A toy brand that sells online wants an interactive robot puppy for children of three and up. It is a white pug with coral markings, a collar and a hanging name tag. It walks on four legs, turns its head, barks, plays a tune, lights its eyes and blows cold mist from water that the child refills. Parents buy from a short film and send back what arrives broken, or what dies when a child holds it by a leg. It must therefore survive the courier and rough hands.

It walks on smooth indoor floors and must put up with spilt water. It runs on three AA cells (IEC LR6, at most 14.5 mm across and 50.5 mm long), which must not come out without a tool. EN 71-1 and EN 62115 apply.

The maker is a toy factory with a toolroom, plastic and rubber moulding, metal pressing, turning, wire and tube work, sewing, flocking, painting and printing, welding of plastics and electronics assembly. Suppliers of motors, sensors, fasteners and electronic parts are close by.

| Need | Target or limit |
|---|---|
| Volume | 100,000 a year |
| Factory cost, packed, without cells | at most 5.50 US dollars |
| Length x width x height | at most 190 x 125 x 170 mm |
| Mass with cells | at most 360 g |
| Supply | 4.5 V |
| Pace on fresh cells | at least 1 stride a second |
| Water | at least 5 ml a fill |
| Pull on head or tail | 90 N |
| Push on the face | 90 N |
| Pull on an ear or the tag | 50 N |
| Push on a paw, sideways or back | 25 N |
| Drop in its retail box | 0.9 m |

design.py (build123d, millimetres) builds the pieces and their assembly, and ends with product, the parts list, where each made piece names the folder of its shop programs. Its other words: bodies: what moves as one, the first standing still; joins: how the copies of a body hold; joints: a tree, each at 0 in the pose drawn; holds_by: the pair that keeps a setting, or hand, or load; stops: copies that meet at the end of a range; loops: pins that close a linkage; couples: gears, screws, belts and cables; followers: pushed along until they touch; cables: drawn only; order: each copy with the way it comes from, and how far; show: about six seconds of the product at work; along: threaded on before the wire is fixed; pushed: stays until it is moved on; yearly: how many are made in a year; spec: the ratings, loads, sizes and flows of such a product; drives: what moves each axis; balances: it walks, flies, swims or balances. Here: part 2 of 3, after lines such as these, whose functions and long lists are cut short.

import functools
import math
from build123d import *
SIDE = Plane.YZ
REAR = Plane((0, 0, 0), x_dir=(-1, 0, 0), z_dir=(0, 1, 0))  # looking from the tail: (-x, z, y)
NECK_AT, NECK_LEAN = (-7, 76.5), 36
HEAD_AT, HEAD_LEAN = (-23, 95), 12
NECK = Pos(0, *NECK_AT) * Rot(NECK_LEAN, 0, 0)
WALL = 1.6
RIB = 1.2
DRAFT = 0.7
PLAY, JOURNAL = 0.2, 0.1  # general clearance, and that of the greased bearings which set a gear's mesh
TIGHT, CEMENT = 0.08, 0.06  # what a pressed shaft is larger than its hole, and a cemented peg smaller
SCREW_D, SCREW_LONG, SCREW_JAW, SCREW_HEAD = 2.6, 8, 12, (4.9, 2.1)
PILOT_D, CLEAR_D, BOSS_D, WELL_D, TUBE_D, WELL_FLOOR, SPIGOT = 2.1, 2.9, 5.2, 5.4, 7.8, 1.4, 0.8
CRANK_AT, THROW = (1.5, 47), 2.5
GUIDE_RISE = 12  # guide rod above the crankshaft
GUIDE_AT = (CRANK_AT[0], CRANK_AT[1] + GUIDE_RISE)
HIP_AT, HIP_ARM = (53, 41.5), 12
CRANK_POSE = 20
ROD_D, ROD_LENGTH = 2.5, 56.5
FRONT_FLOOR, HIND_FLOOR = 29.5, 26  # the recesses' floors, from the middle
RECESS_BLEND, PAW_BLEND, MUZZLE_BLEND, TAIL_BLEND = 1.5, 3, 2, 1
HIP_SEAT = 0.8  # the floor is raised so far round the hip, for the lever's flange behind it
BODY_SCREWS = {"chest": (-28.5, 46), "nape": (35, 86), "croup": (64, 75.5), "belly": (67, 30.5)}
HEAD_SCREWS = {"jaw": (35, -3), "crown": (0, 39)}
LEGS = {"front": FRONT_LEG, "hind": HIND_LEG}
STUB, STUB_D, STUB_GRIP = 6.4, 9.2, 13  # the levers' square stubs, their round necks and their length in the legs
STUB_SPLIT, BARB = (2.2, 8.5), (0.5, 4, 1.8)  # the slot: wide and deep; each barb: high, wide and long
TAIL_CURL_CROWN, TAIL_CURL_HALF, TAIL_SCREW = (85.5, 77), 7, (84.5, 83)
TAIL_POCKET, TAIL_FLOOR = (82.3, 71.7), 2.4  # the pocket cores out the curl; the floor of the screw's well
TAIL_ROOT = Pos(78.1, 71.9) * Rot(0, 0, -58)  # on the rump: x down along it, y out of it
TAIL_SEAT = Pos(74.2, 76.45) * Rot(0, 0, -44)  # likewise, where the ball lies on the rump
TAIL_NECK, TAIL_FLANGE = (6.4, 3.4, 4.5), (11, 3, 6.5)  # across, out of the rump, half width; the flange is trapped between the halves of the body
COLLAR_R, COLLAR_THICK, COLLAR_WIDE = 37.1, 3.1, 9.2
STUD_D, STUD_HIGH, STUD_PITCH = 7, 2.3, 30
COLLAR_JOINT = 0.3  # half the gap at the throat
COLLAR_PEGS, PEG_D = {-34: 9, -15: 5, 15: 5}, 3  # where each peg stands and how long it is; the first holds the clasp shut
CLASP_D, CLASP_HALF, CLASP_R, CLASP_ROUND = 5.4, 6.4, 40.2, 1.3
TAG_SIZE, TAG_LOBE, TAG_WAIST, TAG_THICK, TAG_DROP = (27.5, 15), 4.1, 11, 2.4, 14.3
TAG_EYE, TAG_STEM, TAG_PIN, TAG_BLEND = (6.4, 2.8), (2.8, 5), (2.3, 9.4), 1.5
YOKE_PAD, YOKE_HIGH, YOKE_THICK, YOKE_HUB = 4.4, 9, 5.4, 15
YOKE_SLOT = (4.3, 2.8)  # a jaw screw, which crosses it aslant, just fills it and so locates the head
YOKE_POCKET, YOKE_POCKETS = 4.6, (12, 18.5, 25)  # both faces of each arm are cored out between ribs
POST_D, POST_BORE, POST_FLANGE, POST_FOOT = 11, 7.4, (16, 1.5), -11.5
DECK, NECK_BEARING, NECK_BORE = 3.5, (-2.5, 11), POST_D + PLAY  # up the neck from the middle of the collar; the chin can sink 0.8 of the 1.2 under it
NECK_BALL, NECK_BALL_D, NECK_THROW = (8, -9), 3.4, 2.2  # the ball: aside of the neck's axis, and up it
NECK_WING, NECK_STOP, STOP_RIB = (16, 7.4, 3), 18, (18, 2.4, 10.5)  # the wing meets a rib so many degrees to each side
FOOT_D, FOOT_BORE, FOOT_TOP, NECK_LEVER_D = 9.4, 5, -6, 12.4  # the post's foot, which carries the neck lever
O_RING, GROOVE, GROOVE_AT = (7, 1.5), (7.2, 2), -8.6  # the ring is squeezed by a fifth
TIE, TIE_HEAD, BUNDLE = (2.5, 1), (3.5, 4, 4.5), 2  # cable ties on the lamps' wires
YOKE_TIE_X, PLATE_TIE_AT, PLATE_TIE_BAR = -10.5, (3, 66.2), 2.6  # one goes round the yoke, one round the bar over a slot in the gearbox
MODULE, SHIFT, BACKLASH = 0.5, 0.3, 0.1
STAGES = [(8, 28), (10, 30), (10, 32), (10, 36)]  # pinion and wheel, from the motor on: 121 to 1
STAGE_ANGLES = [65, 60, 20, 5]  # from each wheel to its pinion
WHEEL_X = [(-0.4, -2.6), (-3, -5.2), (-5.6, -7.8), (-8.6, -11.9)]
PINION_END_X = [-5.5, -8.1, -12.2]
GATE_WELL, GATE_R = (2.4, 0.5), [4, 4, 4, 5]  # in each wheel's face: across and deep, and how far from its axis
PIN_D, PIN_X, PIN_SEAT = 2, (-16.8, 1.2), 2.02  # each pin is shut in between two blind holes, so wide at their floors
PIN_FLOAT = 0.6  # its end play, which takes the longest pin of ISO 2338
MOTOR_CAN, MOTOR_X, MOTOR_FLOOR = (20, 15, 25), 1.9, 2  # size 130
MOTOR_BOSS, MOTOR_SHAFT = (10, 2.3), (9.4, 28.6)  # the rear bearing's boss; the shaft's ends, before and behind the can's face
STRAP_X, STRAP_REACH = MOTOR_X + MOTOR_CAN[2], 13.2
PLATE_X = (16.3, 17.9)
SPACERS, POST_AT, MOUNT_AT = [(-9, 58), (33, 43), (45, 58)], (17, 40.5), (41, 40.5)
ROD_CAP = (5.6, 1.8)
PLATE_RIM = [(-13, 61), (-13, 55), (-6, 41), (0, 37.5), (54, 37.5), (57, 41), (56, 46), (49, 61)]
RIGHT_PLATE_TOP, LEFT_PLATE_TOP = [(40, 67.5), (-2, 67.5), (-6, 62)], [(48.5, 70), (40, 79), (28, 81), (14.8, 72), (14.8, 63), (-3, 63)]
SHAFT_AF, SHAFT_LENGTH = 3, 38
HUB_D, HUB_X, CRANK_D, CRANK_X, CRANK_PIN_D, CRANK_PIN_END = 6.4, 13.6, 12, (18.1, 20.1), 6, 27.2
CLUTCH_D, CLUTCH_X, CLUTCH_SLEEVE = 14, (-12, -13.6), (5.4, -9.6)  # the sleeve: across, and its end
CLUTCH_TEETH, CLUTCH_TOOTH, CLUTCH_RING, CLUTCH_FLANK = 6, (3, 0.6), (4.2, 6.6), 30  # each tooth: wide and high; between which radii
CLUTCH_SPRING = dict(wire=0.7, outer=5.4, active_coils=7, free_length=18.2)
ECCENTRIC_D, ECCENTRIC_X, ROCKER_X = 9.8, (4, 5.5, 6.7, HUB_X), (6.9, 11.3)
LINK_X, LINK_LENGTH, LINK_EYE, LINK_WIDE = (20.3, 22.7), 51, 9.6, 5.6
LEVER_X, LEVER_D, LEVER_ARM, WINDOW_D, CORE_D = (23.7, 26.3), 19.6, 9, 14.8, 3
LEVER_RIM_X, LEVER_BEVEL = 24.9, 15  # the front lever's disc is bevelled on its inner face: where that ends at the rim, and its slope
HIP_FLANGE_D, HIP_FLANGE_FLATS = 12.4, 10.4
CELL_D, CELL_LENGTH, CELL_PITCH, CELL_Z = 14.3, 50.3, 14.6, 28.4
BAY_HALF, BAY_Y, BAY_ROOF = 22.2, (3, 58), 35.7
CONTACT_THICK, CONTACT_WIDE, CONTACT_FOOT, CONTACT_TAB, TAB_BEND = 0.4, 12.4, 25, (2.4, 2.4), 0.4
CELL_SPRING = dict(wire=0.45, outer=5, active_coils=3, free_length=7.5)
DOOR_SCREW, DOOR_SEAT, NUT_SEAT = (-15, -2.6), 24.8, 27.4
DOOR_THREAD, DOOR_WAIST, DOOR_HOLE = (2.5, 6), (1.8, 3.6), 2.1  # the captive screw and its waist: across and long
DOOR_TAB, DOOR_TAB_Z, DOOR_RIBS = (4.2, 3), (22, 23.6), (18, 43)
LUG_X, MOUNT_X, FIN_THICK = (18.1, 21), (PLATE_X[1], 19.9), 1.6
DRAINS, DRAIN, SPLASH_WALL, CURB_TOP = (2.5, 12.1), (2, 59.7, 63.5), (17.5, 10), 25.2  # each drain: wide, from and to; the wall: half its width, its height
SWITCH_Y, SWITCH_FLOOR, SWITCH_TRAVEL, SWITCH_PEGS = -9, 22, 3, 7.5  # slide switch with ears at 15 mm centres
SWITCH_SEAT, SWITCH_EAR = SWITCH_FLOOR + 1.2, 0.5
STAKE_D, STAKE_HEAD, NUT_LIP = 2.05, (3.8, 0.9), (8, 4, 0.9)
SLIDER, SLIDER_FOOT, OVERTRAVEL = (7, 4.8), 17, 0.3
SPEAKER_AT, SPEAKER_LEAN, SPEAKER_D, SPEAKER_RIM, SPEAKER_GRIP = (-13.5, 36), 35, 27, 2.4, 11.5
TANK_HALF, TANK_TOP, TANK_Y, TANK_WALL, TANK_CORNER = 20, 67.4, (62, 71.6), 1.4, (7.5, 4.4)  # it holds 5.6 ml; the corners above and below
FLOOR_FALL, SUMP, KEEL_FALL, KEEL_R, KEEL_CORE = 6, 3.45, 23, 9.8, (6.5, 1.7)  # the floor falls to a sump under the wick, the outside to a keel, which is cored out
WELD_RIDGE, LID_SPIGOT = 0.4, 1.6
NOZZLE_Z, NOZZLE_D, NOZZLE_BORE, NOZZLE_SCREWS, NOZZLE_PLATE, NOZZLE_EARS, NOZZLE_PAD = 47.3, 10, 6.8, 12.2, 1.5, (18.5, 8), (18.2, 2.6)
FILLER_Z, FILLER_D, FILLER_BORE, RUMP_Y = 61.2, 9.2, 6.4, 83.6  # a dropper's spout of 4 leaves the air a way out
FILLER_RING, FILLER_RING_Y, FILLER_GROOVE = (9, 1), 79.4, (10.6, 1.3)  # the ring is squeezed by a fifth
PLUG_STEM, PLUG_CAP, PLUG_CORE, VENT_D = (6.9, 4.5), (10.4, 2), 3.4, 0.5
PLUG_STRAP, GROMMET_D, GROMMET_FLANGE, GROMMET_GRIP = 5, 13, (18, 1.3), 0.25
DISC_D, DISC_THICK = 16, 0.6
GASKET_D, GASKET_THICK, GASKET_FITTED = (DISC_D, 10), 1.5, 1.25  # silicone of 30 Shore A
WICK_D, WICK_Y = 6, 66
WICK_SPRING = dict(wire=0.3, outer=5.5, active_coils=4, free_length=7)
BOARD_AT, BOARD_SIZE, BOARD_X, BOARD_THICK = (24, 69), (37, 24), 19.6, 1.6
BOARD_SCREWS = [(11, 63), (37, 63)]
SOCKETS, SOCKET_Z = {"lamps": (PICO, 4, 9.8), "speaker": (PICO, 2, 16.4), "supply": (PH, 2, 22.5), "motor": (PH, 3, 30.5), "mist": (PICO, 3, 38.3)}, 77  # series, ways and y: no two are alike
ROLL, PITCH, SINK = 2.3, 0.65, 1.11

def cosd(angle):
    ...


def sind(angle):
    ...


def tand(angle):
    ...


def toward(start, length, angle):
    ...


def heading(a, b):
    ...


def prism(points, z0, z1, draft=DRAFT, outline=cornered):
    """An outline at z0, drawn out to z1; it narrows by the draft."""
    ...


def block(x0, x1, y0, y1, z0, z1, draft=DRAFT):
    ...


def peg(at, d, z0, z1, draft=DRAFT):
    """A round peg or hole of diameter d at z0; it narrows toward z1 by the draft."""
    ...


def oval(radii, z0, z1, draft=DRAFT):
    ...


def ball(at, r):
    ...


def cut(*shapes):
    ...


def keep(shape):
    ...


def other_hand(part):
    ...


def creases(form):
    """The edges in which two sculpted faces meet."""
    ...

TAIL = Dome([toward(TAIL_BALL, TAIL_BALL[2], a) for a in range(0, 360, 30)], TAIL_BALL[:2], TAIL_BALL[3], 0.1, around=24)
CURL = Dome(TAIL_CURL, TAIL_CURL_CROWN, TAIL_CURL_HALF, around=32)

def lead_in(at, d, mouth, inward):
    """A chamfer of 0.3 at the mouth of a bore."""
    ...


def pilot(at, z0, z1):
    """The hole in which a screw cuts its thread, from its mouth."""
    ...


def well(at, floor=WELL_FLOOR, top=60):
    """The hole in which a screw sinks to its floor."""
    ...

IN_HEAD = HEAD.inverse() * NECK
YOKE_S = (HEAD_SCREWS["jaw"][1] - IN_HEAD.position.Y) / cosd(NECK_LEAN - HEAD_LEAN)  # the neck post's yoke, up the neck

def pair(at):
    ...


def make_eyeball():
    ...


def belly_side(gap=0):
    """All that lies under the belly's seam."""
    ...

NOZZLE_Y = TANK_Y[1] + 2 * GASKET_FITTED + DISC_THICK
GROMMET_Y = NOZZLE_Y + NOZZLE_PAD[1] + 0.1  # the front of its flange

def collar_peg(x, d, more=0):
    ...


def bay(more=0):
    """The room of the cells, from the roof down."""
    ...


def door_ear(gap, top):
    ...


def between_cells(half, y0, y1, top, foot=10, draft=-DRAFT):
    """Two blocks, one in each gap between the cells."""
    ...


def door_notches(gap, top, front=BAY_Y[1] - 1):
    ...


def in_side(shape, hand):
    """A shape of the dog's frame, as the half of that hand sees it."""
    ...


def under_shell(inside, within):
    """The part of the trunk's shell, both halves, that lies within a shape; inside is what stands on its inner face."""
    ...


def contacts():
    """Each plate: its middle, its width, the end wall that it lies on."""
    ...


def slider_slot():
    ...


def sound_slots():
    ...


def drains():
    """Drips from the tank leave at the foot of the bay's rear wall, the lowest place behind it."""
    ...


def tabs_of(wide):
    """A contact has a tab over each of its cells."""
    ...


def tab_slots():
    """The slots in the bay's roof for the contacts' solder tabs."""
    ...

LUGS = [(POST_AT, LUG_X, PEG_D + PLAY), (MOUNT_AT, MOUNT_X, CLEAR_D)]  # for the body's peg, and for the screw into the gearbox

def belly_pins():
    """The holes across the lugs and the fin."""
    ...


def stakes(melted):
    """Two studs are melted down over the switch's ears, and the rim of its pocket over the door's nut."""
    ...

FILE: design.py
def make_belly(melted=True):
    roof = BAY_ROOF + RIB
    fin_y, fin_z = BODY_SCREWS["belly"]
    fin = block(0.06 - FIN_THICK / 2, FIN_THICK / 2 - 0.06, BAY_Y[1] + 0.5, fin_y + 2.8, fin_z + 3.4, 10, -DRAFT)
    inside = [bay(RIB), fin, peg(DOOR_SCREW, 10.2, NUT_SEAT, 10, -DRAFT), block(-9.9, 9.9, SWITCH_Y - 3.8, SWITCH_Y + 3.8, SWITCH_FLOOR, 10, 0),
              *between_cells(DOOR_TAB[0] / 2 + RIB, BAY_Y[1] + 0.5, BAY_Y[1] + 7, CURB_TOP)]
    pockets = between_cells(DOOR_TAB[0] / 2, BAY_Y[1] + RIB + 0.3, BAY_Y[1] + RIB + DOOR_TAB[1] + 1, DOOR_TAB_Z[0] - 0.1, CURB_TOP + 1)  # the door's tabs lie within curbs, which keep drips out of the bay
    with BuildPart() as belly:
        add(under_shell(inside, lambda hand: belly_side()))
        add(inside[0] & block(-40, 40, -20, 70, 25, 40, 0))
        add(peg(DOOR_SCREW, 10.2, NUT_SEAT, 25, -DRAFT))
        add(peg(DOOR_SCREW, NUT_LIP[0] + 0.2, NUT_SEAT, NUT_SEAT + 2))
        add(fin & block(-5, 5, 50, 75, 25, 40, 0))
        add(block(-SPLASH_WALL[0], SPLASH_WALL[0], BAY_Y[1], BAY_Y[1] + RIB, roof, roof + SPLASH_WALL[1]))
        for hand in (1, -1):
            add([block(hand * inner, hand * outer, y - 3.2, y + 3.2, roof, z + 3) for (y, z), (inner, outer), _ in LUGS])
            add(peg((hand * SWITCH_PEGS, SWITCH_Y), 4, SWITCH_FLOOR, SWITCH_SEAT, 0))
            add(peg((hand * SWITCH_PEGS, SWITCH_Y), STAKE_D, SWITCH_SEAT, SWITCH_SEAT + SWITCH_EAR, 0))
        cut(bay(), door_ear(0, DOOR_SEAT), *door_notches(0, DOOR_TAB_Z[1] + 0.4), block(-5.3, 5.3, SWITCH_Y - 3.6, SWITCH_Y, SWITCH_FLOOR, SWITCH_SEAT, 0), slider_slot(), *sound_slots(), *belly_pins(), peg(DOOR_SCREW, 2.8, 20, 32, 0))
        cut(*pockets, *drains())
        with BuildSketch(Plane.XY.offset(NUT_SEAT)):
            with Locations(DOOR_SCREW):
                RegularPolygon(2.55, 6, major_radius=False)
        extrude(amount=3, mode=Mode.SUBTRACT)
        add(stakes(melted))
        for x in (-CELL_PITCH / 2, CELL_PITCH / 2):
            add(block(x - 0.6, x + 0.6, BAY_Y[0] + 6, BAY_Y[1] - 6, BAY_ROOF, BAY_ROOF - 3.5, 2))
        plates = [(x, (wide + PLAY) / 2, BAY_Y[end], 1 - 2 * end) for x, wide, end in contacts()]  # each slides up between two lipped guides, which clear the cells' shoulders
        for x, half, y, inward in plates:
            add([block(x + hand * (half - 1), x + hand * (half + 1.8), y - inward * 0.5, y + inward * 1.5, BAY_ROOF - 2.2, BAY_ROOF + 0.5, 0) for hand in (1, -1)])
        cut(*(block(x - half, x + half, y, y + inward * (CONTACT_THICK + 0.1), BAY_ROOF - 4, BAY_ROOF, 0) for x, half, y, inward in plates))
        cut(*tab_slots())
    return belly.part


def door_outline():
    return bay(-PLAY).fuse(door_ear(-PLAY, DOOR_SEAT), *door_notches(-PLAY, DOOR_TAB_Z[1])) & block(-40, 40, -20, 70, 0, 26, 0)


def make_cell_door():
    inside = [door_ear(0.5, DOOR_SEAT), *door_notches(0.3, DOOR_TAB_Z[1], BAY_Y[1] - 0.4)]
    inside += [block(-20, 20, at - 0.5, at + 0.5, CELL_Z - CELL_D / 2 - PLAY, 10, -DRAFT) for at in DOOR_RIBS]
    with BuildPart() as door:
        add(under_shell(inside, lambda hand: in_side(door_outline(), hand)))
        add(between_cells(DOOR_TAB[0] / 2 - 0.4, BAY_Y[1], BAY_Y[1] + RIB + DOOR_TAB[1], *DOOR_TAB_Z, 0))
        cut(peg(DOOR_SCREW, WELL_D, DOOR_SEAT - RIB, 10, -DRAFT), peg(DOOR_SCREW, DOOR_HOLE, 20, 30, 0))
    return door.part


def make_switch_slider():
    with BuildPart() as slider:
        with BuildSketch():
            RectangleRounded(*SLIDER, 1.2)
        extrude(amount=SLIDER_FOOT - SWITCH_FLOOR, taper=DRAFT)
        fillet(slider.faces().sort_by(Axis.Z)[0].edges(), 0.6)
        with Locations((0, 0, 0.5)):
            Box(SLIDER[0], SLIDER[1] + 2, 1)
        cut(block(-1.55, 1.55, -1.3, 1.3, 1, -3, 0))
    return slider.part


# Tail, collar and tag

@functools.cache
def tail_form(wall=0):
    with BuildPart() as form:
        add(TAIL.solid(wall))
        cut(TAIL_SEAT * Rot(DRAFT, 0, 0) * block(-30, 30, -20, wall, -1, 20, 0))
        if not wall:
            add(CURL.solid().cut(TAIL_ROOT * Rot(DRAFT, 0, 0) * block(-30, 30, -20, 0, -1, 20, 0)))
            fillet(creases(form), TAIL_BLEND)
    return form.part


def tail_half(boss):
    width, length, half = TAIL_NECK
    with BuildPart() as tail:
        add(tail_form())
        cut(tail_form(WALL).cut(peg(TAIL_SCREW, boss, -1, 20, -DRAFT)), peg(TAIL_POCKET, 3.6, 0, 3.5))
        add(TAIL_ROOT * block(-width / 2, width / 2, -length - 0.5, 1, 0, half))
        flange = TAIL_ROOT * block(-TAIL_FLANGE[0] / 2, TAIL_FLANGE[0] / 2, -length - TAIL_FLANGE[1], -length, 0, TAIL_FLANGE[2])
        add(flange & block(60, 90, FILLER_Z + FILLER_D / 2 + 2 * PLAY, 90, 0, 10))  # cut back over the filler
    return tail.part


def make_tail_left():
    with BuildPart() as tail:
        add(tail_half(BOSS_D))
        cut(pilot(TAIL_SCREW, 0, TAIL.rise(*TAIL_SCREW) - 1.8))
    return tail.part


def tail_right():
    with BuildPart() as tail:
        add(tail_half(TUBE_D))
        cut(*well(TAIL_SCREW, TAIL_FLOOR))
    return tail.part


def make_tail_right():
    return other_hand(tail_right())


def collar_bore():
    return Solid.make_cylinder(COLLAR_R, 2 * COLLAR_WIDE, Plane((0, -COLLAR_WIDE, 0), x_dir=(0, 0, -1), z_dir=(0, 1, 0)))


def stem_slot():
    return block(-COLLAR_R - 8, -COLLAR_R + 1, -8, 1.3, 0, TAG_STEM[0] / 2 + PLAY, 0)


@functools.cache
def make_collar_left():
    """Drawn in the collar's frame. Studs near the parting trail off toward it, so that they leave the mould."""
    outer, radius = COLLAR_R + COLLAR_THICK, (STUD_D**2 / 4 + STUD_HIGH**2) / (2 * STUD_HIGH)
    half = COLLAR_WIDE / 2 + 45 * tand(DRAFT)
    with BuildPart() as collar:
        Cylinder(outer, 2 * COLLAR_WIDE, rotation=(90, 0, 0))
        keep(block(-60, 60, -half, half, -45, 45))
        fillet(collar.edges().filter_by(GeomType.ELLIPSE), 1.2)
        cut(collar_bore())
        for angle in range(0, 180, STUD_PITCH):
            x, z = toward((0, 0), outer + STUD_HIGH - radius, angle)
            stud = ball((x, 0, z), radius)
            if angle:
                stud = stud.fuse(peg((x, 0), 2 * radius - 0.1, z, 0, 0))  # the trail
            add(stud.cut(Solid.make_cylinder(COLLAR_R + 1, 20, Plane((0, -10, 0), z_dir=(0, 1, 0)))))
        knuckle = peg((-CLASP_R, 0), CLASP_D, 0, CLASP_HALF)
        add(knuckle.fillet(CLASP_ROUND, knuckle.edges().sort_by(Axis.Z)[-1:]))
        keep(block(-60, 60, -20, 20, COLLAR_JOINT, 60, 0))
        add([collar_peg(x, PEG_D - CEMENT) for x in COLLAR_PEGS])
        cut(peg((-CLASP_R, 0), TAG_PIN[0] + 2 * PLAY, 0, TAG_PIN[1] / 2 + PLAY, 0), stem_slot())
    return collar.part


def make_collar_right():
    return other_hand(make_collar_left())


def bone(by=0):
    (length, high), r = TAG_SIZE, TAG_LOBE
    with BuildSketch() as shape:
        with Locations((0, -TAG_DROP)):
            Rectangle(length - 2 * r, TAG_WAIST - 2 * by)
            with GridLocations(length - 2 * r, high - 2 * r, 2, 2):
                Circle(r - by)
            Rectangle(length - 2 * by - 2.6, high - 2 * r)
    return shape.sketch


def make_tag():
    """It hangs by the two pins at its origin."""
    eye = (0, -TAG_DROP - TAG_WAIST / 2 - TAG_EYE[1] / 2 - 0.4)
    with BuildPart() as tag:
        with BuildSketch() as outline:
            add(bone())
            Polygon((-TAG_STEM[0] / 2, 0.5), (-TAG_STEM[0] / 2, -5), (-TAG_STEM[1] / 2, -9.5), (TAG_STEM[1] / 2, -9.5), (TAG_STEM[0] / 2, -5), (TAG_STEM[0] / 2, 0.5), align=None)
            fillet([v for v in outline.vertices() if abs(v.Y + TAG_DROP - TAG_WAIST / 2) < 0.01], TAG_BLEND)
            with Locations(eye):
                Circle(TAG_EYE[0] / 2)
                Circle(TAG_EYE[1] / 2, mode=Mode.SUBTRACT)
        extrude(amount=TAG_THICK / 2, both=True)
        fillet(tag.faces().sort_by(Axis.Z)[-1].edges(), 0.5)
        extrude(Pos(0, 0, TAG_THICK / 2) * bone(1.6), amount=-0.5, mode=Mode.SUBTRACT)
        Cylinder(TAG_PIN[0] / 2, TAG_PIN[1], rotation=(0, 90, 0))
    return tag.part


# Gearbox

GEARS = [CRANK_AT]  # axes from the motor to the crankshaft
for teeth, angle in zip(STAGES[::-1], STAGE_ANGLES[::-1]):
    GEARS.insert(0, toward(GEARS[0], MODULE * sum(teeth) / 2, angle))
MOTOR = Pos(*GEARS[0]) * Rot(0, 0, STAGE_ANGLES[0] - 90)
STRAP_SCREWS = [toward(GEARS[0], STRAP_REACH, angle) for angle in (0, 180)]


def toothed(teeth, shift, backlash):
    """An involute gear of 20 degrees, with a tooth on the x axis."""
    pitch = MODULE * teeth / 2
    base, tip, root = pitch * cosd(20), pitch + MODULE * (1 + shift), pitch - MODULE * (1.25 - shift)

    def involute(r):
        angle = math.acos(base / max(r, base))
        return math.degrees(math.tan(angle) - angle)

    half = math.degrees((MODULE * (math.pi / 2 + 2 * shift * tand(20)) - backlash) / 2 / pitch) + involute(pitch)
    low = max(base, root)
    flank = [(r, half - involute(r)) for r in (low, (low + tip) / 2, tip)]
    edges = []
    for k in range(teeth):
        middle = 360 * k / teeth
        up, down = ([toward((0, 0), r, middle + way * a) for r, a in flank] for way in (-1, 1))
        feet = [toward((0, 0), root, middle + a) for a in (-flank[0][1], flank[0][1], 360 / teeth - flank[0][1])]
        edges += [Edge.make_three_point_arc(*up), Edge.make_line(up[2], down[2]), Edge.make_three_point_arc(*down[::-1]), Edge.make_line(feet[1], feet[2])]
        if root < base:
            edges += [Edge.make_line(feet[0], up[0]), Edge.make_line(down[0], feet[1])]
    return Face(Wire(edges))


def gate_at(stage):
    """The floor of the well that keeps the gate's stub below a wheel's running face."""
    return (GATE_R[stage], 0, WHEEL_X[stage][0] - GATE_WELL[1])


def wheel(stage):
    (front, back), (*well_at, floor) = WHEEL_X[stage], gate_at(stage)
    blank = Solid.extrude(Pos(0, 0, front) * toothed(STAGES[stage][1], -SHIFT, BACKLASH), (0, 0, back - front))
    return blank.cut(peg(well_at, GATE_WELL[0], front, floor))


def pinion(stage, z0, z1):
    return Solid.extrude(Pos(0, 0, z0) * toothed(STAGES[stage][0], SHIFT, 0), (0, 0, z1 - z0))


def compound_gear(stage):
    with BuildPart() as gear:
        add(wheel(stage))
        add(pinion(stage + 1, WHEEL_X[stage][1], PINION_END_X[stage]))
        cut(peg((0, 0), PIN_D + JOURNAL, 1, -15, 0), lead_in((0, 0), PIN_D + JOURNAL, PINION_END_X[stage], 1))
    return gear.part


def make_first_gear():
    return compound_gear(0)


def make_second_gear():
    return compound_gear(1)


def make_third_gear():
    return compound_gear(2)


def ratchet(play):
    """The clutch's face teeth, or with play their hollows. Their flanks are so flat that they let go even when dry."""
    (wide, high), (inner, outer), face = CLUTCH_TOOTH, CLUTCH_RING, WHEEL_X[3][1]
    foot, tip = wide / 2 + play, wide / 2 + play - (high + play) / tand(CLUTCH_FLANK)
    tooth = Plane.YZ.offset(inner - 5 * play) * prism([(-foot, face), (foot, face), (tip, face - high - play), (-tip, face - high - play)], 0, outer - inner + 25 * play, 0)
    return [Rot(0, 0, 360 * k / CLUTCH_TEETH) * tooth for k in range(CLUTCH_TEETH)]


def hexagon(z0, z1, af=SHAFT_AF - TIGHT):
    """A seat for the hexagon crankshaft, with a corner toward x."""
    return prism([toward((0, 0), af / 2 / cosd(30), 60 * k) for k in range(6)], z0, z1, 0)


def make_output_gear():
    """It turns and slides on the clutch plate's sleeve, clear of the hexagon; the spring presses its face teeth into that plate."""
    journal, end = CLUTCH_SLEEVE[0] + JOURNAL, CLUTCH_SLEEVE[1] + 0.1
    with BuildPart() as gear:
        add(wheel(3))
        add(ratchet(0))
        cut(peg((0, 0), SHAFT_AF / cosd(30) + 2 * PLAY, 0, -15, 0), peg((0, 0), journal, end, -15, 0), lead_in((0, 0), journal, WHEEL_X[3][1], 1))
    return gear.part


def make_clutch_plate():
    """Its sleeve is moulded undersize: the pressed-in shaft widens it."""
    with BuildPart() as plate:
        add([peg((0, 0), CLUTCH_D, *CLUTCH_X, 0), peg((0, 0), CLUTCH_SLEEVE[0] - TIGHT, CLUTCH_X[0], CLUTCH_SLEEVE[1], 0)])
        chamfer(plate.faces().sort_by(Axis.Z)[-1].edges(), 0.2)
        cut(*ratchet(0.03), hexagon(0, -15))
    return plate.part


def make_crankshaft():
    with BuildPart() as shaft:
        with BuildSketch():
            RegularPolygon(SHAFT_AF / 2, 6, major_radius=False)
        extrude(amount=SHAFT_LENGTH / 2, both=True)
    return shaft.part


def make_rod():
    with BuildPart() as rod:
        Cylinder(ROD_D / 2, ROD_LENGTH)
    return rod.part


def make_rod_cap():
    """Pressed on flush with the guide rod's end, it keeps the front lever on, and that the link and the hind lever."""
    d, length = ROD_CAP
    with BuildPart() as cap:
        add(peg((0, 0), d, 0, length, 0))
        chamfer(cap.faces().sort_by(Axis.Z)[-1].edges(), 0.4)
        cut(peg((0, 0), ROD_D - TIGHT, 0, length, 0), lead_in((0, 0), ROD_D - TIGHT, 0, 1))
    return cap.part


def make_crank():
    """Its hub is moulded undersize: the pressed-in shaft widens it."""
    with BuildPart() as crank:
        add(peg((0, 0), HUB_D - TIGHT, CRANK_X[0], HUB_X, 0))
        add(peg((0, 0), CRANK_D, *CRANK_X, 0))
        add(peg((THROW, 0), CRANK_PIN_D, CRANK_X[1], CRANK_PIN_END, 0))
        chamfer([e for z in (0, -1) for e in crank.faces().sort_by(Axis.Z)[z].edges()], 0.3)
        cut(hexagon(0, SHAFT_LENGTH / 2), lead_in((0, 0), SHAFT_AF, HUB_X, 1), peg((THROW, 0), CORE_D, CRANK_PIN_END, LINK_X[1]))
    return crank.part


def make_eccentric():
    """Its flange keeps the rocker in place; its end faces the gearbox's bearing, as the clutch plate does on the other side."""
    start, flange, z0, z1 = ECCENTRIC_X
    with BuildPart() as eccentric:
        add([peg((NECK_THROW, 0), ECCENTRIC_D + 2.6, flange, z0, 0), peg((NECK_THROW, 0), ECCENTRIC_D, z0, z1), peg((0, 0), 5.4, flange, start)])
        cut(hexagon(0, 20), peg((2 * NECK_THROW, 0), CORE_D, z1, z0))
    return eccentric.part


NECK_BALL_AT = toward(NECK_AT, NECK_BALL[1], 90 + NECK_LEAN)
ROCKER_ARM, ROCKER_ANGLE = math.dist(GUIDE_AT, NECK_BALL_AT), heading(GUIDE_AT, NECK_BALL_AT)


def make_rocker():
    """Its wide fork rides on the eccentric, its narrow one on the neck lever's ball."""
    wide, narrow, reach = ECCENTRIC_D / 2 + 0.08, NECK_BALL_D / 2 + 0.08, GUIDE_RISE + NECK_THROW + 1.5
    crotch = GUIDE_RISE - NECK_THROW - PLAY
    with BuildPart() as rocker:
        with BuildSketch(Plane.XY.offset(ROCKER_X[0])):
            Circle(3)
            Polygon((-wide - 1.5, -reach), (wide + 1.5, -reach), (wide + 1.5, -7), (2.6, 0), (-2.6, 0), (-wide - 1.5, -7), align=None)
            with Locations((0, -crotch - 5)):
                SlotCenterToCenter(10, 2 * wide, rotation=90, mode=Mode.SUBTRACT)
            with Locations(Rot(0, 0, ROCKER_ANGLE)):
                Polygon((0, -2.4), (ROCKER_ARM - 3, -narrow - 1.5), (ROCKER_ARM + 1.8, -narrow - 1.5), (ROCKER_ARM + 1.8, narrow + 1.5), (ROCKER_ARM - 3, narrow + 1.5), (0, 2.4), align=None)
                with Locations((ROCKER_ARM + 2, 0)):
                    SlotCenterToCenter(6, 2 * narrow, mode=Mode.SUBTRACT)
        extrude(amount=ROCKER_X[1] - ROCKER_X[0], taper=DRAFT)
        add(peg((0, 0), 5, ROCKER_X[0], 0))
        cut(peg((0, 0), ROD_D + PLAY, -1, 12, 0), lead_in((0, 0), ROD_D + PLAY, 0, 1))
    return rocker.part


def make_link():
    with BuildPart() as link:
        with BuildSketch():
            with Locations((LINK_LENGTH / 2, 0)):
                Rectangle(LINK_LENGTH, LINK_WIDE)
            with Locations((0, 0), (LINK_LENGTH, 0)):
                Circle(LINK_EYE / 2)
                Circle((CRANK_PIN_D + PLAY) / 2, mode=Mode.SUBTRACT)
        extrude(amount=(LINK_X[1] - LINK_X[0]) / 2, both=True)
    return link.part


def stub(shoulder):
    """The square that snaps into a leg: 30 N push it home, and 100 N pull it off again over the barbs' 60 degree backs."""
    (high, wide, length), catch = BARB, shoulder + STUB_GRIP
    half, face = STUB / 2, STUB / 2 - STUB_GRIP * tand(DRAFT)
    barb = [(face - 1, catch), (face, catch), (face + high, catch + high / tand(60)), (face - 0.1, catch + length), (face - 1, catch + length)]
    with BuildPart() as square:
        add(block(-half, half, -half, half, shoulder, catch + length))
        add([Plane.XZ * prism([(way * x, z) for x, z in barb], -wide / 2, wide / 2, 0) for way in (1, -1)])
        chamfer(square.faces().sort_by(Axis.Z)[-1].edges().filter_by(Axis.X).group_by(SortBy.LENGTH)[-1], 0.3)
        cut(stub_slot(shoulder))
    return square.part


def stub_slot(shoulder):
    (slot, deep), catch = STUB_SPLIT, shoulder + STUB_GRIP
    return block(-slot / 2, slot / 2, -STUB / 2 - 0.1, STUB / 2 + 0.1, catch - deep, catch + BARB[2] + 1, -DRAFT)


def shoulder_of(leg):
    return LEGS[leg]["floor"] + 2 * PLAY


def make_front_lever():
    """The crank pin carries it; its slot slides on the guide rod. The disc shuts the window in the body.

    Its bevel lets it dip past the edge of the cell bay even when the leg is pushed in."""
    shoulder, thick = shoulder_of("front"), LEVER_X[1] - LEVER_X[0]
    with BuildPart() as lever:
        with BuildSketch(Plane.XY.offset(LEVER_X[0])):
            with Locations((0, GUIDE_RISE - 2.4)):
                SlotCenterToCenter(2 * THROW + 3.4, LEVER_ARM, rotation=90)
        extrude(amount=thick)
        add([peg((0, 0), LEVER_D, LEVER_RIM_X, LEVER_X[1], 0), peg((0, 0), LEVER_D, LEVER_RIM_X, LEVER_X[0], 90 - LEVER_BEVEL)])
        with BuildSketch(Plane.XY.offset(LEVER_X[0])):
            with Locations((0, GUIDE_RISE)):
                SlotCenterToCenter(2 * THROW + 0.6, ROD_D + PLAY, rotation=90)
        extrude(amount=thick, mode=Mode.SUBTRACT)
        add([peg((0, 0), STUB_D, LEVER_X[0], LINK_X[1] + PLAY, 0), peg((0, 0), STUB_D, LEVER_X[1], shoulder), stub(shoulder)])
        cut(peg((0, 0), CRANK_PIN_D + PLAY, 20, CRANK_PIN_END + PLAY, 0), lead_in((0, 0), CRANK_PIN_D + PLAY, LINK_X[1] + PLAY, 1))
        cut(peg((0, 0), CORE_D, CRANK_PIN_END, shoulder + 3))
    return lever.part


def make_hind_lever():
    """Its flange lies behind the body's wall. The blind bores of the two levers shut the hip rod in."""
    shoulder, wall = shoulder_of("hind"), HIND_FLOOR - WALL - PLAY
    flange = peg((0, 0), HIP_FLANGE_D, LEVER_X[0], wall + HIP_SEAT, 0) & block(-HIP_FLANGE_FLATS / 2, HIP_FLANGE_FLATS / 2, -9, 9, 0, 40, 0)
    with BuildPart() as lever:
        with BuildSketch(Plane.XY.offset(CRANK_X[0])):
            Circle(4.4)
            with Locations((0, 4.5)):
                Circle(5.5)
            Polygon((5.4, 5.5), (3.9, HIP_ARM + 0.8), (-3.9, HIP_ARM + 0.8), (-5.4, 5.5), align=None)
            with Locations((0, HIP_ARM)):
                Circle(4)
        extrude(amount=CRANK_X[1] - CRANK_X[0])
        add([peg((0, 0), 8.6, CRANK_X[1], LEVER_X[0], 0), flange, peg((0, 0), STUB_D, wall + HIP_SEAT, shoulder, 0)])
        add([stub(shoulder), peg((0, HIP_ARM), CRANK_PIN_D, CRANK_X[1], wall, 0)])
        cut(peg((0, HIP_ARM), CORE_D, wall, LINK_X[0] + 1))
        cut(peg((0, 0), ROD_D + 0.3, CRANK_X[0], ROD_LENGTH / 2 + 0.3, 0.55), lead_in((0, 0), ROD_D + 0.3, CRANK_X[0], 1))
    return lever.part

def gearbox_plate(top, hand):
    """A side plate with the crank's bearing, the hole for the body's peg and the boss for the belly's screw."""
    inner, outer = (hand * x for x in PLATE_X)
    bearing, boss = HUB_D + JOURNAL, hand * (MOUNT_X[1] - SCREW_LONG)
    with BuildPart() as plate:
        with BuildSketch(Plane.XY.offset(inner)) as outline:
            Polygon(*PLATE_RIM, *top, align=None)
            fillet(outline.vertices(), 2.5)
        extrude(amount=outer - inner)
        add([peg(CRANK_AT, bearing + 2 * RIB, inner, hand * (HUB_X + 0.3), 0), peg(MOUNT_AT, BOSS_D, inner, boss)])
        cut(peg(CRANK_AT, bearing, -20, 20, 0), peg(POST_AT, PEG_D + 0.1, -20, 20, 0), lead_in(CRANK_AT, bearing, outer, -hand), lead_in(POST_AT, PEG_D + 0.1, outer, -hand))
        cut(pilot(MOUNT_AT, outer, boss))
    return plate.part


def make_gearbox_right():
    inner, outer = (-x for x in PLATE_X)
    with BuildPart() as half:
        add(gearbox_plate(RIGHT_PLATE_TOP, -1))
        add([peg(at, 4.3, end - PLAY, inner, -DRAFT) for at, end in zip(GEARS[1:], PINION_END_X)])
        add([peg(at, BOSS_D, inner, inner + 2.4) for at in (GUIDE_AT, HIP_AT)])
        add([peg(at, TUBE_D, inner, inner + RIB, 0) for at in SPACERS])
        add([boss for at in BOARD_SCREWS for boss in (peg(at, BOSS_D, outer, -BOARD_X, 0), peg(at, BOSS_D + 0.1, inner, inner + 4))])
        cut(*(peg(at, PIN_SEAT, PIN_X[0], 0, -DRAFT) for at in GEARS[1:4]), *(peg(at, ROD_D + JOURNAL, outer, 0, -DRAFT) for at in (GUIDE_AT, HIP_AT)))
        cut(*(hole for at in SPACERS for hole in (peg(at, BOSS_D + 0.1, inner, 0, 0), peg(at, CLEAR_D, -20, 0, 0))), *(pilot(at, -BOARD_X, -10) for at in BOARD_SCREWS))
        cut(Pos(*PLATE_TIE_AT) * block(-1.5, 1.5, -PLATE_TIE_BAR / 2, -PLATE_TIE_BAR / 2 - 1.4, -20, 0, 0))
    return half.part


def can(more, z0, z1, draft):
    """The flat-sided can of the motor."""
    across, flats, _ = MOTOR_CAN
    return peg((0, 0), across + 2 * more, z0, z1, draft) & block(-20, 20, -flats / 2 - more, flats / 2 + more, z0, z1, draft)


def make_gearbox_left():
    inner, outer = PLATE_X
    floor, pin_end = MOTOR_X - MOTOR_FLOOR, PIN_X[1] + PIN_FLOAT
    with BuildPart() as half:
        add(gearbox_plate(LEFT_PLATE_TOP, 1))
        add(MOTOR * can(1.35, floor, inner, -DRAFT))
        add([peg(at, 4.3, min(x[0] + PLAY, floor), inner, -DRAFT) for at, x in zip(GEARS[1:4], WHEEL_X)])
        add([peg(at, BOSS_D - 0.1, -inner, inner, -DRAFT) for at in SPACERS])
        add([peg(GUIDE_AT, 5, ROCKER_X[1] + PLAY, inner, -DRAFT), peg(HIP_AT, 5.2, inner, inner - 2, 0)])
        add([peg(at, BOSS_D, STRAP_X, outer, -DRAFT) for at in STRAP_SCREWS])
        cut(*(pilot(at, STRAP_X, outer + 1) for at in STRAP_SCREWS))
        cut(MOTOR * can(0.1, MOTOR_X, outer + 1, -DRAFT), peg(GEARS[0], 6.2, -2, 3, 0), *(peg(at, ROD_D + JOURNAL, outer, 0, -DRAFT) for at in (GUIDE_AT, HIP_AT)))
        cut(*(peg(at, PIN_SEAT, pin_end, -8, -DRAFT) for at in GEARS[1:4]), *(peg(at, 2, pin_end + 1.5, 20, -DRAFT) for at in GEARS[2:4]))
        cut(*(hole for at in SPACERS for hole in (pilot(at, -inner, -7.5), peg(at, 2.4, -6, 20, -DRAFT))))
    return half.part


def make_motor_strap():
    """It holds the motor in its cup and centres it by the rear boss; the shaft's end runs free."""
    with BuildPart() as strap:
        with BuildSketch():
            Circle(MOTOR_CAN[1] / 2)
            SlotCenterToCenter(2 * STRAP_REACH, BOSS_D + 1.4)
            Circle((MOTOR_BOSS[0] + PLAY) / 2, mode=Mode.SUBTRACT)
            with Locations(*pair((STRAP_REACH, 0))):
                Circle(CLEAR_D / 2, mode=Mode.SUBTRACT)
        extrude(amount=WALL)
    return strap.part


def make_neck_post():
    """Drawn up the neck's axis. The yoke's ends are clamped between the halves of the head."""
    reach, (flange_d, flange), (low, high) = HEAD_SCREWS["jaw"][0], POST_FLANGE, NECK_BEARING
    pad = Rot(HEAD_LEAN - NECK_LEAN, 0, 0)
    with BuildPart() as post:
        add([peg((0, 0), POST_D, FOOT_TOP, YOKE_S + YOKE_HIGH / 2, 0), peg((0, 0), FOOT_D, POST_FOOT, FOOT_TOP, 0)])
        chamfer(post.faces().sort_by(Axis.Z)[0].edges(), 0.4)
        cut(peg((0, 0), POST_D, GROOVE_AT - GROOVE[1] / 2, GROOVE_AT + GROOVE[1] / 2, 0).cut(peg((0, 0), GROOVE[0], POST_FOOT, 0, 0)))
        with Locations((0, 0, high + PLAY)):
            Box(*NECK_WING, align=(Align.MIN, Align.CENTER, Align.MIN))
        add([peg((0, 0), flange_d, low - PLAY, low - PLAY - flange, 0), peg((0, 0), flange_d, high + PLAY, high + PLAY + flange, 0)])
        with Locations((0, 0, YOKE_S)):
            Box(2 * (reach - 4.5), YOKE_THICK, YOKE_HIGH)
            Cylinder(YOKE_HUB / 2, YOKE_HIGH)
        pocket = block(-YOKE_POCKET / 2, YOKE_POCKET / 2, -YOKE_POCKET / 2, YOKE_POCKET / 2, RIB, YOKE_THICK, -DRAFT)
        cut(*(Pos(hand * x, 0, YOKE_S) * Rot(face, 0, 0) * pocket for x in YOKE_POCKETS for hand in (1, -1) for face in (90, -90)))
        for x in (reach, -reach):
            add(Pos(x, 0, YOKE_S) * (block(-4.6, 4.6, -5, 5, -YOKE_HIGH / 2, YOKE_HIGH / 2, 0) & pad * block(-6, 6, -YOKE_PAD / 2, YOKE_PAD / 2, -8, 8, 0)))
            with BuildSketch(Plane.XZ):
                with Locations((x, YOKE_S)):
                    SlotOverall(*YOKE_SLOT, rotation=90)
            extrude(amount=6, both=True, mode=Mode.SUBTRACT)
        cut(post_bore())
    return post.part


def post_bore(top=YOKE_S + YOKE_HIGH):
    step = FOOT_TOP + WALL
    return peg((0, 0), FOOT_BORE, POST_FOOT, step, -DRAFT).fuse(peg((0, 0), POST_BORE, step, top, -DRAFT))


def make_neck_lever():
    """It grips the post through the O-ring with about 0.1 N m, and slips when a hand holds or turns the head; the stops then centre it again."""
    top, (aside, level) = FOOT_TOP - PLAY, NECK_BALL
    with BuildPart() as lever:
        add([peg((0, 0), NECK_LEVER_D, level, top, 0), peg((0, 0), NECK_LEVER_D, level, POST_FOOT, 0)])
        with Locations((aside - 1.5, 0, level)):
            Cylinder(1.3, 3, rotation=(0, 90, 0))
        add(ball((aside, 0, level), NECK_BALL_D / 2))
        cut(peg((0, 0), FOOT_D + PLAY, POST_FOOT, top, 0), peg((0, 0), FOOT_D + PLAY + 0.7, top, top - 1.1, 20))
    return lever.part


# Mist unit, drawn as seen from the tail

LID_Y = TANK_Y[0] - WELD_RIDGE  # the lid's inner face


def shield(less, point, fall, radius, z):
    """An outline within the tank's top and sides, whose foot falls from both sides to a rounded point."""
    half, top = TANK_HALF - less, TANK_TOP - less
    side = [(half, point + half * tand(fall), TANK_CORNER[1] - less), (half, top, TANK_CORNER[0] - less)]
    corners = [(0, point, radius), *side, *((-x, y, r) for x, y, r in side[::-1])]
    with BuildSketch(Plane.XY.offset(z)) as outline:
        with BuildLine():
            FilletPolyline([c[:2] for c in corners], radius=[c[2] for c in corners], close=True)
        make_face()
    return outline.sketch


def tank_room(more, z):
    """The outline of the water, moved outward."""
    return shield(TANK_WALL - more, NOZZLE_Z - SUMP - more / cosd(FLOOR_FALL), FLOOR_FALL, 10 + more, z)


NOZZLE_BOSSES = pair((NOZZLE_SCREWS, NOZZLE_Z))


def make_tank():
    """The wick lies in its sump and empties it. The pocket on its back centres the disc; what drips outside runs down the keel, over the belly's drains."""
    front, back = TANK_Y
    pocket = DISC_D + 0.3
    with BuildPart() as tank:
        extrude(shield(0, NOZZLE_Z - KEEL_R / cosd(KEEL_FALL), KEEL_FALL, KEEL_R, front), amount=back - front, taper=DRAFT)
        extrude(tank_room(0, front), amount=back - front - TANK_WALL, taper=DRAFT, mode=Mode.SUBTRACT)
        cut(Pos(0, NOZZLE_Z - SUMP - TANK_WALL - KEEL_CORE[1]) * oval(KEEL_CORE, front, back - TANK_WALL))
        add([peg((0, NOZZLE_Z), pocket + 2.4, back, NOZZLE_Y), peg((0, FILLER_Z), FILLER_D, back, RUMP_Y)])
        add([boss for at in NOZZLE_BOSSES for boss in (peg(at, BOSS_D, back, NOZZLE_Y), peg(at, BOSS_D, back - 1, back - 5.5))])
        add([block(-NOZZLE_SCREWS, NOZZLE_SCREWS, NOZZLE_Z - 1.8, NOZZLE_Z + 1.8, back, NOZZLE_Y), block(-2.5, 2.5, NOZZLE_Z, FILLER_Z, back, NOZZLE_Y)])
        cut(peg((0, NOZZLE_Z), pocket, back, 80, 0), peg((0, NOZZLE_Z), WICK_D + 0.3, back - 2, 80, 0), peg((0, FILLER_Z), FILLER_BORE, RUMP_Y, back - 2))
        cut(*(pilot(at, NOZZLE_Y, back - 4.2) for at in NOZZLE_BOSSES), Pos(0, NOZZLE_Z) * Rot(0, 0, 45) * block(7, 11, -1.4, 1.4, back + 0.6, 80, 0))
        cut(lead_in((0, FILLER_Z), FILLER_BORE, RUMP_Y, -1))
    return tank.part


def make_tank_lid():
    """Its spigot locates it, and its ridge is the energy director of the ultrasonic weld. The hood keeps the wick down in the sump.

    It stands on the ridge as moulded; the weld sinks it by that height."""
    with BuildPart() as ridge:
        extrude(tank_room(TANK_WALL / 2 + 0.5, TANK_Y[0]) - tank_room(TANK_WALL / 2 - 0.5, TANK_Y[0]), amount=-1)
        chamfer(ridge.faces().sort_by(Axis.Z)[-1].edges(), WELD_RIDGE + 0.05)
    hood = peg((0, NOZZLE_Z), WICK_D + 2.8, LID_Y, LID_Y + 8).cut(peg((0, NOZZLE_Z), WICK_D + PLAY, LID_Y, LID_Y + 10, -DRAFT))
    with BuildPart() as lid:
        extrude(tank_room(-0.08, LID_Y) - tank_room(-0.08 - RIB, LID_Y), amount=LID_SPIGOT)
        cut(block(-5.5, 5.5, NOZZLE_Z - 6, NOZZLE_Z, LID_Y, LID_Y + 3, 0))
        extrude(tank_room(TANK_WALL, LID_Y), amount=-TANK_WALL)
        add(ridge.part)
        add(hood.cut(block(-6, 6, NOZZLE_Z - 6, NOZZLE_Z - 1.4, LID_Y, LID_Y + 10, -DRAFT), block(-1, 1, NOZZLE_Z, NOZZLE_Z + 6, LID_Y + 1.5, LID_Y + 10, -DRAFT)))
    return lid.part


def make_nozzle():
    """It clamps the mist disc between its gaskets; its ears sit in the body."""
    reach, high = NOZZLE_EARS
    with BuildPart() as nozzle:
        with BuildSketch(Plane.XY.offset(NOZZLE_Y)):
            Circle(NOZZLE_PAD[0] / 2)
            RectangleRounded(2 * reach, high, 1)
            with Locations(*pair((NOZZLE_SCREWS, 0))):
                Circle(CLEAR_D / 2, mode=Mode.SUBTRACT)
        extrude(amount=NOZZLE_PLATE)
        add([peg((0, 0), NOZZLE_PAD[0], NOZZLE_Y, NOZZLE_Y + NOZZLE_PAD[1], 0), peg((0, 0), NOZZLE_D, NOZZLE_Y + NOZZLE_PAD[1], RUMP_Y - 0.4)])
        cut(peg((0, 0), NOZZLE_BORE, NOZZLE_Y, RUMP_Y, -2.5))
    return nozzle.part


def make_gasket():
    with BuildPart() as gasket:
        with BuildSketch():
            Circle(GASKET_D[0] / 2)
            Circle(GASKET_D[1] / 2, mode=Mode.SUBTRACT)
        extrude(amount=GASKET_THICK)
    return gasket.part


def make_filler_plug():
    """A strap, by which it is also pulled, ties it to a grommet, which seals the nozzle in the rump and is trapped there by its flange.

    The pinhole in its cap lets air follow the mist into the tank, and is too fine for water to run out."""
    (stem, length), (cap, thick), (flange, deep) = PLUG_STEM, PLUG_CAP, GROMMET_FLANGE
    apart, foot = FILLER_Z - NOZZLE_Z, GROMMET_Y - RUMP_Y
    with BuildPart() as plug:
        add(peg((0, 0), stem, 0, -length, 0))
        chamfer(plug.faces().sort_by(Axis.Z)[0].edges(), 0.6)
        with BuildSketch():
            with Locations((0, -apart / 2)):
                SlotCenterToCenter(9, apart + PLUG_STRAP)
                SlotCenterToCenter(9, apart - PLUG_STRAP, mode=Mode.SUBTRACT)
                Rectangle(20, 30, align=(Align.MAX, Align.CENTER), mode=Mode.SUBTRACT)
            Circle(cap / 2)
        extrude(amount=thick)
        add(peg((0, -apart), GROMMET_D, foot, thick, 0))
        with BuildSketch(Plane.XY.offset(foot)):
            with Locations((0, -apart)):
                SlotOverall(flange, GROMMET_D + 0.4)
        extrude(amount=deep)
        cut(peg((0, -apart), NOZZLE_D - PLAY, foot, thick, 0), peg((0, 0), PLUG_CORE, -length, 0, 0), peg((0, 0), VENT_D, -1, thick, 0))
    return plug.part


def coil(spring, length):
    with BuildPart() as tube:
        with BuildSketch():
            Circle(spring["outer"] / 2)
            Circle(spring["outer"] / 2 - spring["wire"], mode=Mode.SUBTRACT)
        extrude(amount=length)
    return tube.part


CLUTCH_ROOM = ECCENTRIC_X[0] - WHEEL_X[3][0]
CELL_ROOM = BAY_Y[1] - BAY_Y[0] - 2 * CONTACT_THICK - CELL_LENGTH
WICK_ROOM = WICK_Y - LID_Y


def make_clutch_spring():
    return coil(CLUTCH_SPRING, CLUTCH_ROOM)


def make_cell_spring():
    return coil(CELL_SPRING, CELL_ROOM)


def make_wick_spring():
    return coil(WICK_SPRING, WICK_ROOM)


# Electrics

def contact_outline(wide):
    """A plate with tabs that pass through the bay's roof; the origin is at the cell's height."""
    foot, top, tab = CONTACT_FOOT - CELL_Z, BAY_ROOF - CELL_Z, CONTACT_TAB[0]
    high = RIB + math.pi / 2 * (TAB_BEND + CONTACT_THICK / 2) + CONTACT_TAB[1]
    tabs = [corner for x in tabs_of(wide)[::-1] for corner in ((x + tab / 2, top, 0.3), (x + tab / 2, top + high, 0.6), (x - tab / 2, top + high, 0.6), (x - tab / 2, top, 0.3))]
    return [(wide / 2, foot, 0.8), (wide / 2, top, 0.8), *tabs, (-wide / 2, top, 0.8), (-wide / 2, foot, 0.8)]


def flat_contact(wide):
    with BuildPart() as plate:
        with BuildSketch():
            with BuildLine():
                corners = contact_outline(wide)
                FilletPolyline([c[:2] for c in corners], radius=[c[2] for c in corners], close=True)
            make_face()
        extrude(amount=CONTACT_THICK)
    return plate.part


def contact(wide):
    """Once it is in, its tabs are bent down on the roof."""
    flat, start, radius = flat_contact(wide), BAY_ROOF + RIB - CELL_Z, TAB_BEND + CONTACT_THICK / 2
    end, middle = start + math.pi / 2 * radius, CONTACT_THICK / 2
    with BuildPart() as plate:
        add(flat & block(-20, 20, -20, start, -1, 1, 0))
        revolve(plate.faces().group_by(Axis.Y)[-1], Axis((0, start, middle + radius), (1, 0, 0)), 90)
        add(Pos(0, start + radius, middle + radius) * Rot(90, 0, 0) * Pos(0, -end, -middle) * (flat & block(-20, 20, end, 20, -1, 1, 0)))
    return plate.part


def make_end_contact():
    return contact(CONTACT_WIDE)


def make_bridge_contact():
    return contact(CONTACT_WIDE + CELL_PITCH)


def on_board(at):
    """A point of the side frame on the board, whose parts face the dog's right."""
    return (BOARD_AT[0] - at[0], at[1] - BOARD_AT[1])


def socket_pin(name, pin):
    """In the side frame; pin 1 is the rearmost."""
    series, ways, y = SOCKETS[name]
    return (y + series["pitch"] * ((ways + 1) / 2 - pin), SOCKET_Z)


def make_board():
    with BuildPart() as board:
        with BuildSketch():
            Rectangle(*BOARD_SIZE)
            with Locations(*(on_board(at) for at in BOARD_SCREWS)):
                Circle(CLEAR_D / 2, mode=Mode.SUBTRACT)
        extrude(amount=BOARD_THICK)
    return board.part


# Bought parts

def make_motor():
    length = MOTOR_CAN[2]
    with BuildPart() as motor:
        add(can(0, 0, length, 0))
        add([peg((0, 0), 6, 0, -1.6, 0), peg((0, 0), MOTOR_BOSS[0], length, length + MOTOR_BOSS[1], 0)])
        add([block(x - 0.8, x + 0.8, 7, 9.5, length - 2.2, length - 1.8, 0) for x in (-4, 4)])
        cut(peg((0, 0), 2.1, -2, length + 3, 0))
    return motor.part


def make_motor_shaft():
    """The motor comes with its pinion on."""
    with BuildPart() as shaft:
        add(peg((0, 0), 2, MOTOR_SHAFT[1], -MOTOR_SHAFT[0], 0))
        add(pinion(0, WHEEL_X[0][0] + PLAY - MOTOR_X, WHEEL_X[0][1] - 1.3 - MOTOR_X))
    return shaft.part


def make_speaker():
    with BuildPart() as speaker:
        add([peg((0, 0), SPEAKER_D, 0, SPEAKER_RIM, 0), peg((0, 0), 13, SPEAKER_RIM, SPEAKER_RIM + 2.8, 0)])
        add([block(x - 1, x + 1, 8.5, 11.5, SPEAKER_RIM, SPEAKER_RIM + 0.5, 0) for x in (-2.5, 2.5)])
        cut(peg((0, 0), SPEAKER_D - 3, 0, 1.2, 75))
    return speaker.part


def make_switch():
    with BuildPart() as switch:
        add([block(-9.7, 9.7, -2.8, 2.8, 0, SWITCH_EAR, 0), block(-5.2, 5.2, -2.8, 2.8, SWITCH_EAR, 5, 0)])
        add([block(x - 0.25, x + 0.25, -0.7, 0.7, 5, 7, 0) for x in (-3, 0, 3)])
        cut(*(peg((x, 0), 2.2, -1, 1, 0) for x in (-SWITCH_PEGS, SWITCH_PEGS)), block(-1.5 - SWITCH_TRAVEL / 2, 1.5 + SWITCH_TRAVEL / 2, -1.35, 1.35, 0, 2.5, 0))
    return switch.part


def make_switch_knob():
    with BuildPart() as knob:
        add(block(-1.5, 1.5, -1.25, 1.25, 2.4, -4, 0))
    return knob.part


def plug_body(name, tight=0):
    """A plug's housing with the rib that keys it; the origin is on the board, amid the pins."""
    series, ways, _ = SOCKETS[name]
    half, thick, off = ((ways - 1) * series["pitch"] + series["ends"] - tight) / 2 - 0.5, series["thick"] / 2, series["off"]
    return block(-half, half, off - thick + 0.5, off + thick - 0.5, 1.2, series["mated"], 0).fuse(block(-0.5, 0.5, off - thick, off, 2.2, series["mated"], 0))


def header(name):
    """Its pins are left out."""
    series, ways, _ = SOCKETS[name]
    with BuildPart() as shroud:
        with Locations((0, series["off"], series["high"] / 2)):
            Box((ways - 1) * series["pitch"] + series["ends"], series["thick"], series["high"])
        cut(plug_body(name, 0.04))
    return shroud.part


def housing(name):
    with BuildPart() as plug:
        add(plug_body(name))
        chamfer(plug.faces().sort_by(Axis.Z)[0].edges(), 0.3)
    return plug.part


def make_lamps_socket():
    return header("lamps")


def make_lamps_plug():
    return housing("lamps")


def make_speaker_socket():
    return header("speaker")


def make_speaker_plug():
    return housing("speaker")


def make_supply_socket():
    return header("supply")


def make_supply_plug():
    return housing("supply")


def make_motor_socket():
    return header("motor")


def make_motor_plug():
    return housing("motor")


def make_mist_socket():
    return header("mist")


def make_mist_plug():
    return housing("mist")


def make_mist_disc():
    with BuildPart() as disc:
        Cylinder(DISC_D / 2, DISC_THICK, align=(Align.CENTER, Align.CENTER, Align.MIN))
    return disc.part


def make_wick():
    with BuildPart() as wick:
        add(peg((0, 0), WICK_D, 0, TANK_Y[1] + GASKET_FITTED - WICK_Y, 0))
    return wick.part


def make_lamp():
    with BuildPart() as lamp:
        add([peg((0, 0), 3.8, 0, 1, 0), peg((0, 0), 3, 1, 5.16, 0)])
        fillet(lamp.faces().sort_by(Axis.Z)[-1].edges(), 1.4)
        add([block(x - 0.25, x + 0.25, -0.25, 0.25, -4, 0, 0) for x in (-1.25, 1.25)])
    return lamp.part


def make_cell():
    with BuildPart() as cell:
        add(peg((0, 0), CELL_D, 0, CELL_LENGTH - 1.2, 0))
        chamfer(cell.edges().filter_by(GeomType.CIRCLE), 0.4)
        add(peg((0, 0), 5.1, CELL_LENGTH - 1.2, CELL_LENGTH, 0))
    return cell.part


def make_o_ring(size=O_RING):
    with BuildPart() as ring:
        Torus(sum(size) / 2, size[1] / 2)
    return ring.part


def make_filler_ring():
    return make_o_ring(FILLER_RING)


def cable_tie(wide, high):
    """Drawn tight round a bar of that section and the wires that lie on it."""
    band, thick = TIE
    with BuildPart() as tie:
        with BuildSketch():
            with Locations((0, BUNDLE / 2)):
                RectangleRounded(wide + 2 * thick, high + BUNDLE + 2 * thick, thick)
                Rectangle(wide, high + BUNDLE, mode=Mode.SUBTRACT)
        extrude(amount=band / 2, both=True)
        with Locations((-wide / 2 - (thick + TIE_HEAD[0]) / 2, BUNDLE / 2)):
            Box(*TIE_HEAD)
    return tie.part


def make_yoke_tie():
    return cable_tie(YOKE_THICK, YOKE_HIGH)


def make_plate_tie():
    return cable_tie(BUNDLE - PLAY, PLATE_TIE_BAR)


def make_gear_pin():
    with BuildPart() as pin:
        add(peg((0, 0), PIN_D, 0, PIN_X[1] - PIN_X[0], 0))
        chamfer(pin.edges().filter_by(GeomType.CIRCLE), 0.2)
    return pin.part


def screw(d, length, head, point):
    """A pan head with a cross recess."""
    with BuildPart() as part:
        add(peg((0, 0), head[0], 0, head[1], 0))
        fillet(part.faces().sort_by(Axis.Z)[-1].edges(), 0.9)
        add([peg((0, 0), d, 0, point - length, 0), peg((0, 0), d, point - length, -length, 26 if point > 1 else 45)])
        cut(block(-1.3, 1.3, -0.3, 0.3, 1, 3, 0), block(-0.3, 0.3, -1.3, 1.3, 1, 3, 0))
    return part.part


def make_tapping_screw(length=SCREW_LONG):
    return screw(SCREW_D, length, SCREW_HEAD, 0.8 * SCREW_D)


def make_door_screw():
    """It forms its own thread once, right through the door's narrow hole. The waist then runs free there, far enough for the thread to leave the nut, and the screw stays on the door."""
    (d, length), (waist, free) = DOOR_THREAD, DOOR_WAIST
    with BuildPart() as captive:
        add(screw(d, length, (5, 2.1), 0.3))
        cut(peg((0, 0), d + 1, 0, -free, 0).cut(peg((0, 0), waist, 0, -free, 0)))
    return captive.part


def make_door_nut():
    with BuildPart() as nut:
        with BuildSketch():
            RegularPolygon(2.5, 6, major_radius=False)
            Circle(1.25, mode=Mode.SUBTRACT)
        extrude(amount=2)
    return nut.part



STAND = Pos(0, 0, SINK) * Rot(PITCH, -ROLL, 0)
TRUNK = STAND * SIDE.location
HANDS = {"left": 1, "right": -1}
CRANK_ANGLE = {"left": 270 - CRANK_POSE, "right": 90 - CRANK_POSE}
CRANK_PIN = {side: toward(CRANK_AT, THROW, angle) for side, angle in CRANK_ANGLE.items()}
ECCENTRIC_AT = toward(CRANK_AT, NECK_THROW, CRANK_ANGLE["left"])
ROCKER_TURN = heading(ECCENTRIC_AT, GUIDE_AT) - 90


def hind_pin(side):
    """Where the link meets the hind lever."""
    span = math.dist(HIP_AT, CRANK_PIN[side])
    opening = math.degrees(math.acos((span**2 + HIP_ARM**2 - LINK_LENGTH**2) / (2 * span * HIP_ARM)))
    return toward(HIP_AT, HIP_ARM, heading(HIP_AT, CRANK_PIN[side]) - opening)


def neck_turn():
    """The head turns until its ball lies in the middle of the rocker's fork."""
    slant = ROCKER_ANGLE + ROCKER_TURN - 90 - NECK_LEAN
    return math.degrees(math.asin(-ROCKER_ARM * sind(ROCKER_TURN) / cosd(slant) / NECK_BALL[0]))


def gear_turns():
    """Each wheel's turn, so that its teeth lie in the gaps of its mate; from the motor to the output gear."""
    turns = [CRANK_ANGLE["right"]]
    for (small, large), angle in zip(STAGES[::-1], STAGE_ANGLES[::-1]):
        turns.insert(0, angle + 180 + 180 / small - (turns[0] - angle) * large / small)
    return turns


def across(at, x=0, turn=0, side="left"):
    """A place on an axis across the dog; a piece on the right is turned over."""
    return TRUNK * Pos(*at, x) * Rot(0, 0, turn) * Rot(0, 90 - 90 * HANDS[side], 0)


def lever_place(leg, side):
    at, to = (CRANK_PIN[side], GUIDE_AT) if leg == "front" else (HIP_AT, hind_pin(side))
    return at, heading(at, to) - 90


def leg_place(leg, side):
    at, turn = lever_place(leg, side)
    return across(at, HANDS[side] * LEGS[leg]["track"], turn) * Pos(*LEGS[leg]["pivot"]).inverse()


def leg_screws(leg, side):
    return [leg_place(leg, side) * Pos(*at, -HANDS[side] * WELL_FLOOR) * Rot(90 + 90 * HANDS[side], 0, 0) for at in LEGS[leg]["screws"]]


NECK_POSE = STAND * NECK * Rot(0, 0, neck_turn())
HEAD_POSE = NECK_POSE * IN_HEAD.inverse()
MIST = STAND * REAR.location
CONE = STAND * Pos(0, *SPEAKER_AT) * Rot(-SPEAKER_LEAN, 0, 0) * Rot(0, 0, 180)
SWITCH = STAND * Pos(0, SWITCH_Y, SWITCH_SEAT)
TAG_AT = toward(NECK_AT, -CLASP_R, NECK_LEAN)
OVER = Rot(180, 0, 0)
TURNS = gear_turns()
CELLS = [(CELL_PITCH, 0), (0, 1), (-CELL_PITCH, 0)]  # each cell, and the end wall toward which its plus pole points


def socket_place(name):
    return across((SOCKETS[name][2], SOCKET_Z), -BOARD_X - BOARD_THICK, 0, "right")


def from_end(x, end, off):
    """On a cell's axis, so far from an end wall of the bay, looking into it."""
    return STAND * Pos(x, BAY_Y[end] + off * (1 - 2 * end), CELL_Z) * Rot(0, 0, 180 - 180 * end) * Rot(90, 0, 0)


if __name__ == "__main__":
    tapping_screw, jaw_screw = make_tapping_screw(), make_tapping_screw(SCREW_JAW)
    eyeball, lamp, rod, pin, crank, link = make_eyeball(), make_lamp(), make_rod(), make_gear_pin(), make_crank(), make_link()
    front_lever, hind_lever, gasket, cell, cell_spring = make_front_lever(), make_hind_lever(), make_gasket(), make_cell(), make_cell_spring()
    end_contact, bridge_contact, rod_cap = make_end_contact(), make_bridge_contact(), make_rod_cap()
